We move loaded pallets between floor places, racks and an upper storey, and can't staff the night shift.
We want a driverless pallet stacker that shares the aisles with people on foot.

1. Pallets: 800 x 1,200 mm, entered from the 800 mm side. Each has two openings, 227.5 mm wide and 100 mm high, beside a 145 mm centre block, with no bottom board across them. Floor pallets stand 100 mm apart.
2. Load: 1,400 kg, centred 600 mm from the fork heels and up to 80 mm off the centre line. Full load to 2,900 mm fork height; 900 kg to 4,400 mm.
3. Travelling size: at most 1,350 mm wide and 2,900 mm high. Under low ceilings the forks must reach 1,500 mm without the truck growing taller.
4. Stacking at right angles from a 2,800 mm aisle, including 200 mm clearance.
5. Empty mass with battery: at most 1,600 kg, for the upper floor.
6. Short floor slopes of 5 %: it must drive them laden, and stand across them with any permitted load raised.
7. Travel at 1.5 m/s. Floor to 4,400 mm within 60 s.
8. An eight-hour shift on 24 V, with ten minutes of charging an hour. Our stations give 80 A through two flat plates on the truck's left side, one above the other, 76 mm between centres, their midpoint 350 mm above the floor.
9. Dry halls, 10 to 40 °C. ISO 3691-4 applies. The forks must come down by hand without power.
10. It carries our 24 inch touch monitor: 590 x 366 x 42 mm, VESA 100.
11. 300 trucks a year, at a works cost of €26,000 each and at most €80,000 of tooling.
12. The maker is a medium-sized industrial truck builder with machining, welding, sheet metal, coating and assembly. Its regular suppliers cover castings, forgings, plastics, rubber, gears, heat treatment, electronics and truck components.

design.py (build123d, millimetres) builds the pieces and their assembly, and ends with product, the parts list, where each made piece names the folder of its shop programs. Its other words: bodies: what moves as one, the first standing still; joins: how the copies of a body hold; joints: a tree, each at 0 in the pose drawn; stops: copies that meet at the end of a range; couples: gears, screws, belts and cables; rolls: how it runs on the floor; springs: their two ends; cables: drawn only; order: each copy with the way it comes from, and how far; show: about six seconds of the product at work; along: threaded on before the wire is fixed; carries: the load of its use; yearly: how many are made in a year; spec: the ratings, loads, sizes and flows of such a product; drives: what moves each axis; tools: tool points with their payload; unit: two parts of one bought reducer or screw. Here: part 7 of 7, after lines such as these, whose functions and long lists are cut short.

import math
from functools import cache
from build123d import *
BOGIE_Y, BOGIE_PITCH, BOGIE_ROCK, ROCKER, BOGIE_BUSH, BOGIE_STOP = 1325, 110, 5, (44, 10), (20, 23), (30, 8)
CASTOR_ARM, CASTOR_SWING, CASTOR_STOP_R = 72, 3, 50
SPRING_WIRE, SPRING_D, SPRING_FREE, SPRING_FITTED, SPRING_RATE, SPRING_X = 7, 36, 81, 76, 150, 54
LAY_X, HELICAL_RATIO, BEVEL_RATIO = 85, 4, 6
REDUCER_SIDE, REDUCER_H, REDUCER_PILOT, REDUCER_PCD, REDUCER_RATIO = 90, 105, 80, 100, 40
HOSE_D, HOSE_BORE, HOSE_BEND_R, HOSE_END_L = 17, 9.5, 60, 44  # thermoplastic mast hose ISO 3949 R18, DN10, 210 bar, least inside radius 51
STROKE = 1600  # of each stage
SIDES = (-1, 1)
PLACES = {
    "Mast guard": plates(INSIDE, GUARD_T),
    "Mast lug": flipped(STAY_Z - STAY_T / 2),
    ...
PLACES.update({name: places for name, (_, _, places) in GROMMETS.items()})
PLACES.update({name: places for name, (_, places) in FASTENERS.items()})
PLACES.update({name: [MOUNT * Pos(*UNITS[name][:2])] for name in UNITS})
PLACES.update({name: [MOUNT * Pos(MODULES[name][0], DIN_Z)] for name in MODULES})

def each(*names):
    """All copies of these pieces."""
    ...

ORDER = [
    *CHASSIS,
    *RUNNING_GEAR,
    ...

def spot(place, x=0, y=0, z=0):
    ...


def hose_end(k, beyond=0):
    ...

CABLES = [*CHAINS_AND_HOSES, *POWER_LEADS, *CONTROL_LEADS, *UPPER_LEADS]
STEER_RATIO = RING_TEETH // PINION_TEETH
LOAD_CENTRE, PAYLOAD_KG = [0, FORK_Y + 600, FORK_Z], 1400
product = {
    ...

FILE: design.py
    "stops": [
        {"joint": "main lift", "at": 0, "between": ["Lift rod-1", "Lift barrel-1"]},
        {"joint": "main lift", "at": STROKE, "between": ["Lift rod-1", "Lift barrel-1"]},
        {"joint": "inner lift", "at": 0, "between": ["Inner foot-1", "Middle foot-1"]},
        {"joint": "inner lift", "at": STROKE, "between": ["Roller outer-7", "Stop block-1"]},
        {"joint": "free lift", "at": 0, "between": ["Ram rod-1", "Ram barrel-1"]},
        {"joint": "free lift", "at": STROKE / 2, "between": ["Ram rod-1", "Ram barrel-1"]},
        {"joint": "fork lift", "at": 0, "between": ["Carriage plate-1", "Inner foot-1"]},
        {"joint": "fork lift", "at": STROKE, "between": ["Roller outer-11", "Stop block-3"]},
        *({"joint": f"castor arm {k}", "at": way * CASTOR_SWING, "between": [f"Castor arm-{k}", f"Castor fork-{k}"]} for k in (1, 2) for way in SIDES),
        *({"joint": f"bogie {k}", "at": way * BOGIE_ROCK, "between": [f"Bogie rocker-{2 * k}", f"Bogie stop-{k}"]} for k in (1, 2) for way in SIDES),
    ],
    "springs": [
        {"copy": f"Castor spring-{k + 1}", "from": [f"castor {k // 2 + 1}", list(spot(place, z=SPRING_FITTED))], "to": [f"castor arm {k // 2 + 1}", list(spot(place))]}
        for k, place in enumerate(PLACES["Castor spring"])
    ],
    "couples": [
        {"follows": "layshaft", "drive": "traction", "ratio": BEVEL_RATIO, "between": ["Gearbox layshaft-1", "Gearbox output-1"], "unit": True},
        {"follows": "traction rotor", "drive": "layshaft", "ratio": -HELICAL_RATIO, "between": ["Gearbox input-1", "Gearbox layshaft-1"], "unit": True},
        {"follows": "pinion", "drive": "steer", "ratio": -STEER_RATIO, "between": ["Steering pinion-1", "Ring gear-1"]},
        {"follows": "steering rotor", "drive": "pinion", "ratio": REDUCER_RATIO, "between": ["Reducer sun-1", "Reducer output-1"], "unit": True},
        {"follows": "inner lift", "drive": "main lift", "ratio": 1, "cable": True},
        {"follows": "fork lift", "drive": "free lift", "ratio": 2, "cable": True},
    ],
    "rolls": {
        "along": [0, 1, 0],
        "wheels": [["traction", "Drive wheel tyre-1"], *([f"load wheel {k}", f"Load tyre-{k}"] for k in range(1, 5)), *([f"castor wheel {k}", f"Castor wheel-{k}"] for k in (1, 2))],
        "driven_by": "traction",
    },
    "drives": [
        {"joint": "steer", "by": ["Steering stator-1", "Steering rotor-1"], "rated": 200, "peak": 400, "speed": 60},
        {"joint": "traction", "by": ["Traction stator-1", "Traction rotor-1"], "rated": 105, "peak": 350, "speed": 750, "brake": True},
        # One cylinder is named for the pair, at 160 and 180 bar; the "brake" of both lifts is the shut check and lowering valves
        {"joint": "main lift", "by": ["Lift barrel-1", "Lift rod-1"], "rated": 40000, "peak": 45000, "speed": 55, "brake": True},
        {"joint": "free lift", "by": ["Ram barrel-1", "Ram rod-1"], "rated": 45000, "peak": 50000, "speed": 50, "brake": True},
    ],
    "tools": [{"on": "Fork-1", "at": LOAD_CENTRE, "payload_kg": PAYLOAD_KG}],
    "carries": [{"on": each("Fork"), "newtons": 9.81 * PAYLOAD_KG}],
    # Battery rail: 24 V, 200 Ah, through the 350 A battery connector and the 250 A main fuse; 35 mm2. The battery's
    #   protection board reports charge, cell voltages and temperature to the computer on CAN, by the connector's auxiliary contacts.
    #   Main contactor (coil and mirror contact: safety controller) -> plus bar -> traction controller (250 A peak; U, V, W in
    #   25 mm2 to the motor, its own brake output and encoder input); pump motor (190 A; plus by its own contactor, minus by the
    #   pump controller); 40 A fuse -> steering drive (20 A, 60 A peak, 6 mm2; motor lead 2.5 mm2, encoder lead, both steering limit switches).
    #   The truck lifts or drives at full current, never both.
    #   16 A breaker -> pre-charge relay (coil: safety controller) -> plus bar: 10 ohms fill the three DC links with 2.6 A at most.
    #   The contactor closes only when its mirror contact has shown it open and the drives report their links within 1 V of the battery.
    #   Every minus lead ends on the minus bar, and no stud takes more than two lugs; the chassis carries no current.
    #   Charge contacts -> charge contactor (coil: IO board) -> 100 A fuse -> main fuse; 80 A, 16 mm2.
    # Control rail: 24 V, 10 A, from the converter behind the 16 A breaker, in 1.5 mm2 to the fused distribution block. The key turns it on.
    #   It feeds the computer (screen, antennas, and the pod's hub, which feeds the lidar and gives the cameras 5 V), the safety
    #   controller (four scanners, side sensors, pressure sensor, carriage input box with four light sensors and the height encoder),
    #   the IO board, the fan, and the logic of all three drives, which so stay awake with the contactor open.
    #   IO board, on CAN; 5 V for its own logic; eight low-side outputs: pump contactor and holding valve (both through the
    #   safety controller), charge contactor, speaker, two lamps, two beacons; seven inputs for the console.
    # Console: each control has its own lead to the splitter, and its own poles of the hood's plug (22 of 24 are taken). Pause,
    #   raise, lower, start, reset and both selectors (automatic or manual; inching forward or back) go to the IO board's inputs.
    #   Second contacts of reset and mode go to the safety controller, like the stop button; the key goes to the converter.
    # Lift: the pump controller ramps the pump and meters the proportional lowering valve, from 5 mm/s at the forks; the flow
    #   regulator holds lowering to 160 mm/s at any load.
    # Load guard: the safety controller weighs the load by the pressure sensor, and drops the pump contactor when weight and
    #   height leave the load chart; lowering stays free. When the forks land, the pressure falls under half that of the empty
    #   stage, or the height stands still with the lowering valve open: it then shuts the holding valve, so the chains stay taut.
    #   The computer gets the weight too, and allows for the mast's lean.
    # Stop circuit, two channels: three stop buttons, safety edge, fork tip sensors and four scanners (nose, both flanks, between
    #   the legs) go to the safety controller. It brakes the truck, takes the torque off traction and steering by their enable
    #   leads, and drops pump contactor and holding valve: the brake falls in and the forks stay where they are. Only a stop
    #   button, the safety edge or a fault opens the main contactor too, and needs a reset. The hand valve lets the forks down.
    #   The mast-up switch is not in this circuit: it drops only the pump contactor, and lowering stays free.
    #   The ultrasonic side sensors only slow the truck.
    # Speed guard: the safety controller has its own leads to the traction and steering encoders, the height encoder and the
    #   mast-down switch. It picks the scanners' fields by them, and stops the truck above these speeds: 1.5 m/s nose first with
    #   the forks under 500 and the wheel within 10 degrees; 0.7 m/s in turns; 0.3 m/s forks first or with the forks over 500;
    #   0.1 m/s once the mast is out. The computer carries the forks 100 up on the way, clear of a slope's crest and foot.
    # A lead of several cores is one cable, and cable ties and most lugs aren't drawn
    "cables": CABLES,
    "order": ORDER,
    "show": [
        {"move": {"steer": 60}, "seconds": 0.6},
        {"move": {"steer": 0}, "seconds": 0.6},
        {"move": {"traction": -300}, "seconds": 1},
        {"light": True, "seconds": 0.2},
        {"move": {"free lift": STROKE / 2}, "seconds": 1},
        {"move": {"main lift": STROKE}, "seconds": 1.4},
        {"move": {"main lift": 0}, "seconds": 1},
        {"move": {"free lift": 100, "traction": 0}, "seconds": 1},
    ],
    "spec": {
        "grams": 1230000,
        "volts": 24,
        "run_hours": 8,
        "mates": [["Screen bridge-1", "VESA 100"]],
        "flows": [{"of": "oil", "bar": 180, "in": list(hose_end(1, -2)), "out": list(hose_end(4, -2)), "bore": HOSE_BORE - 1}],
    },
}
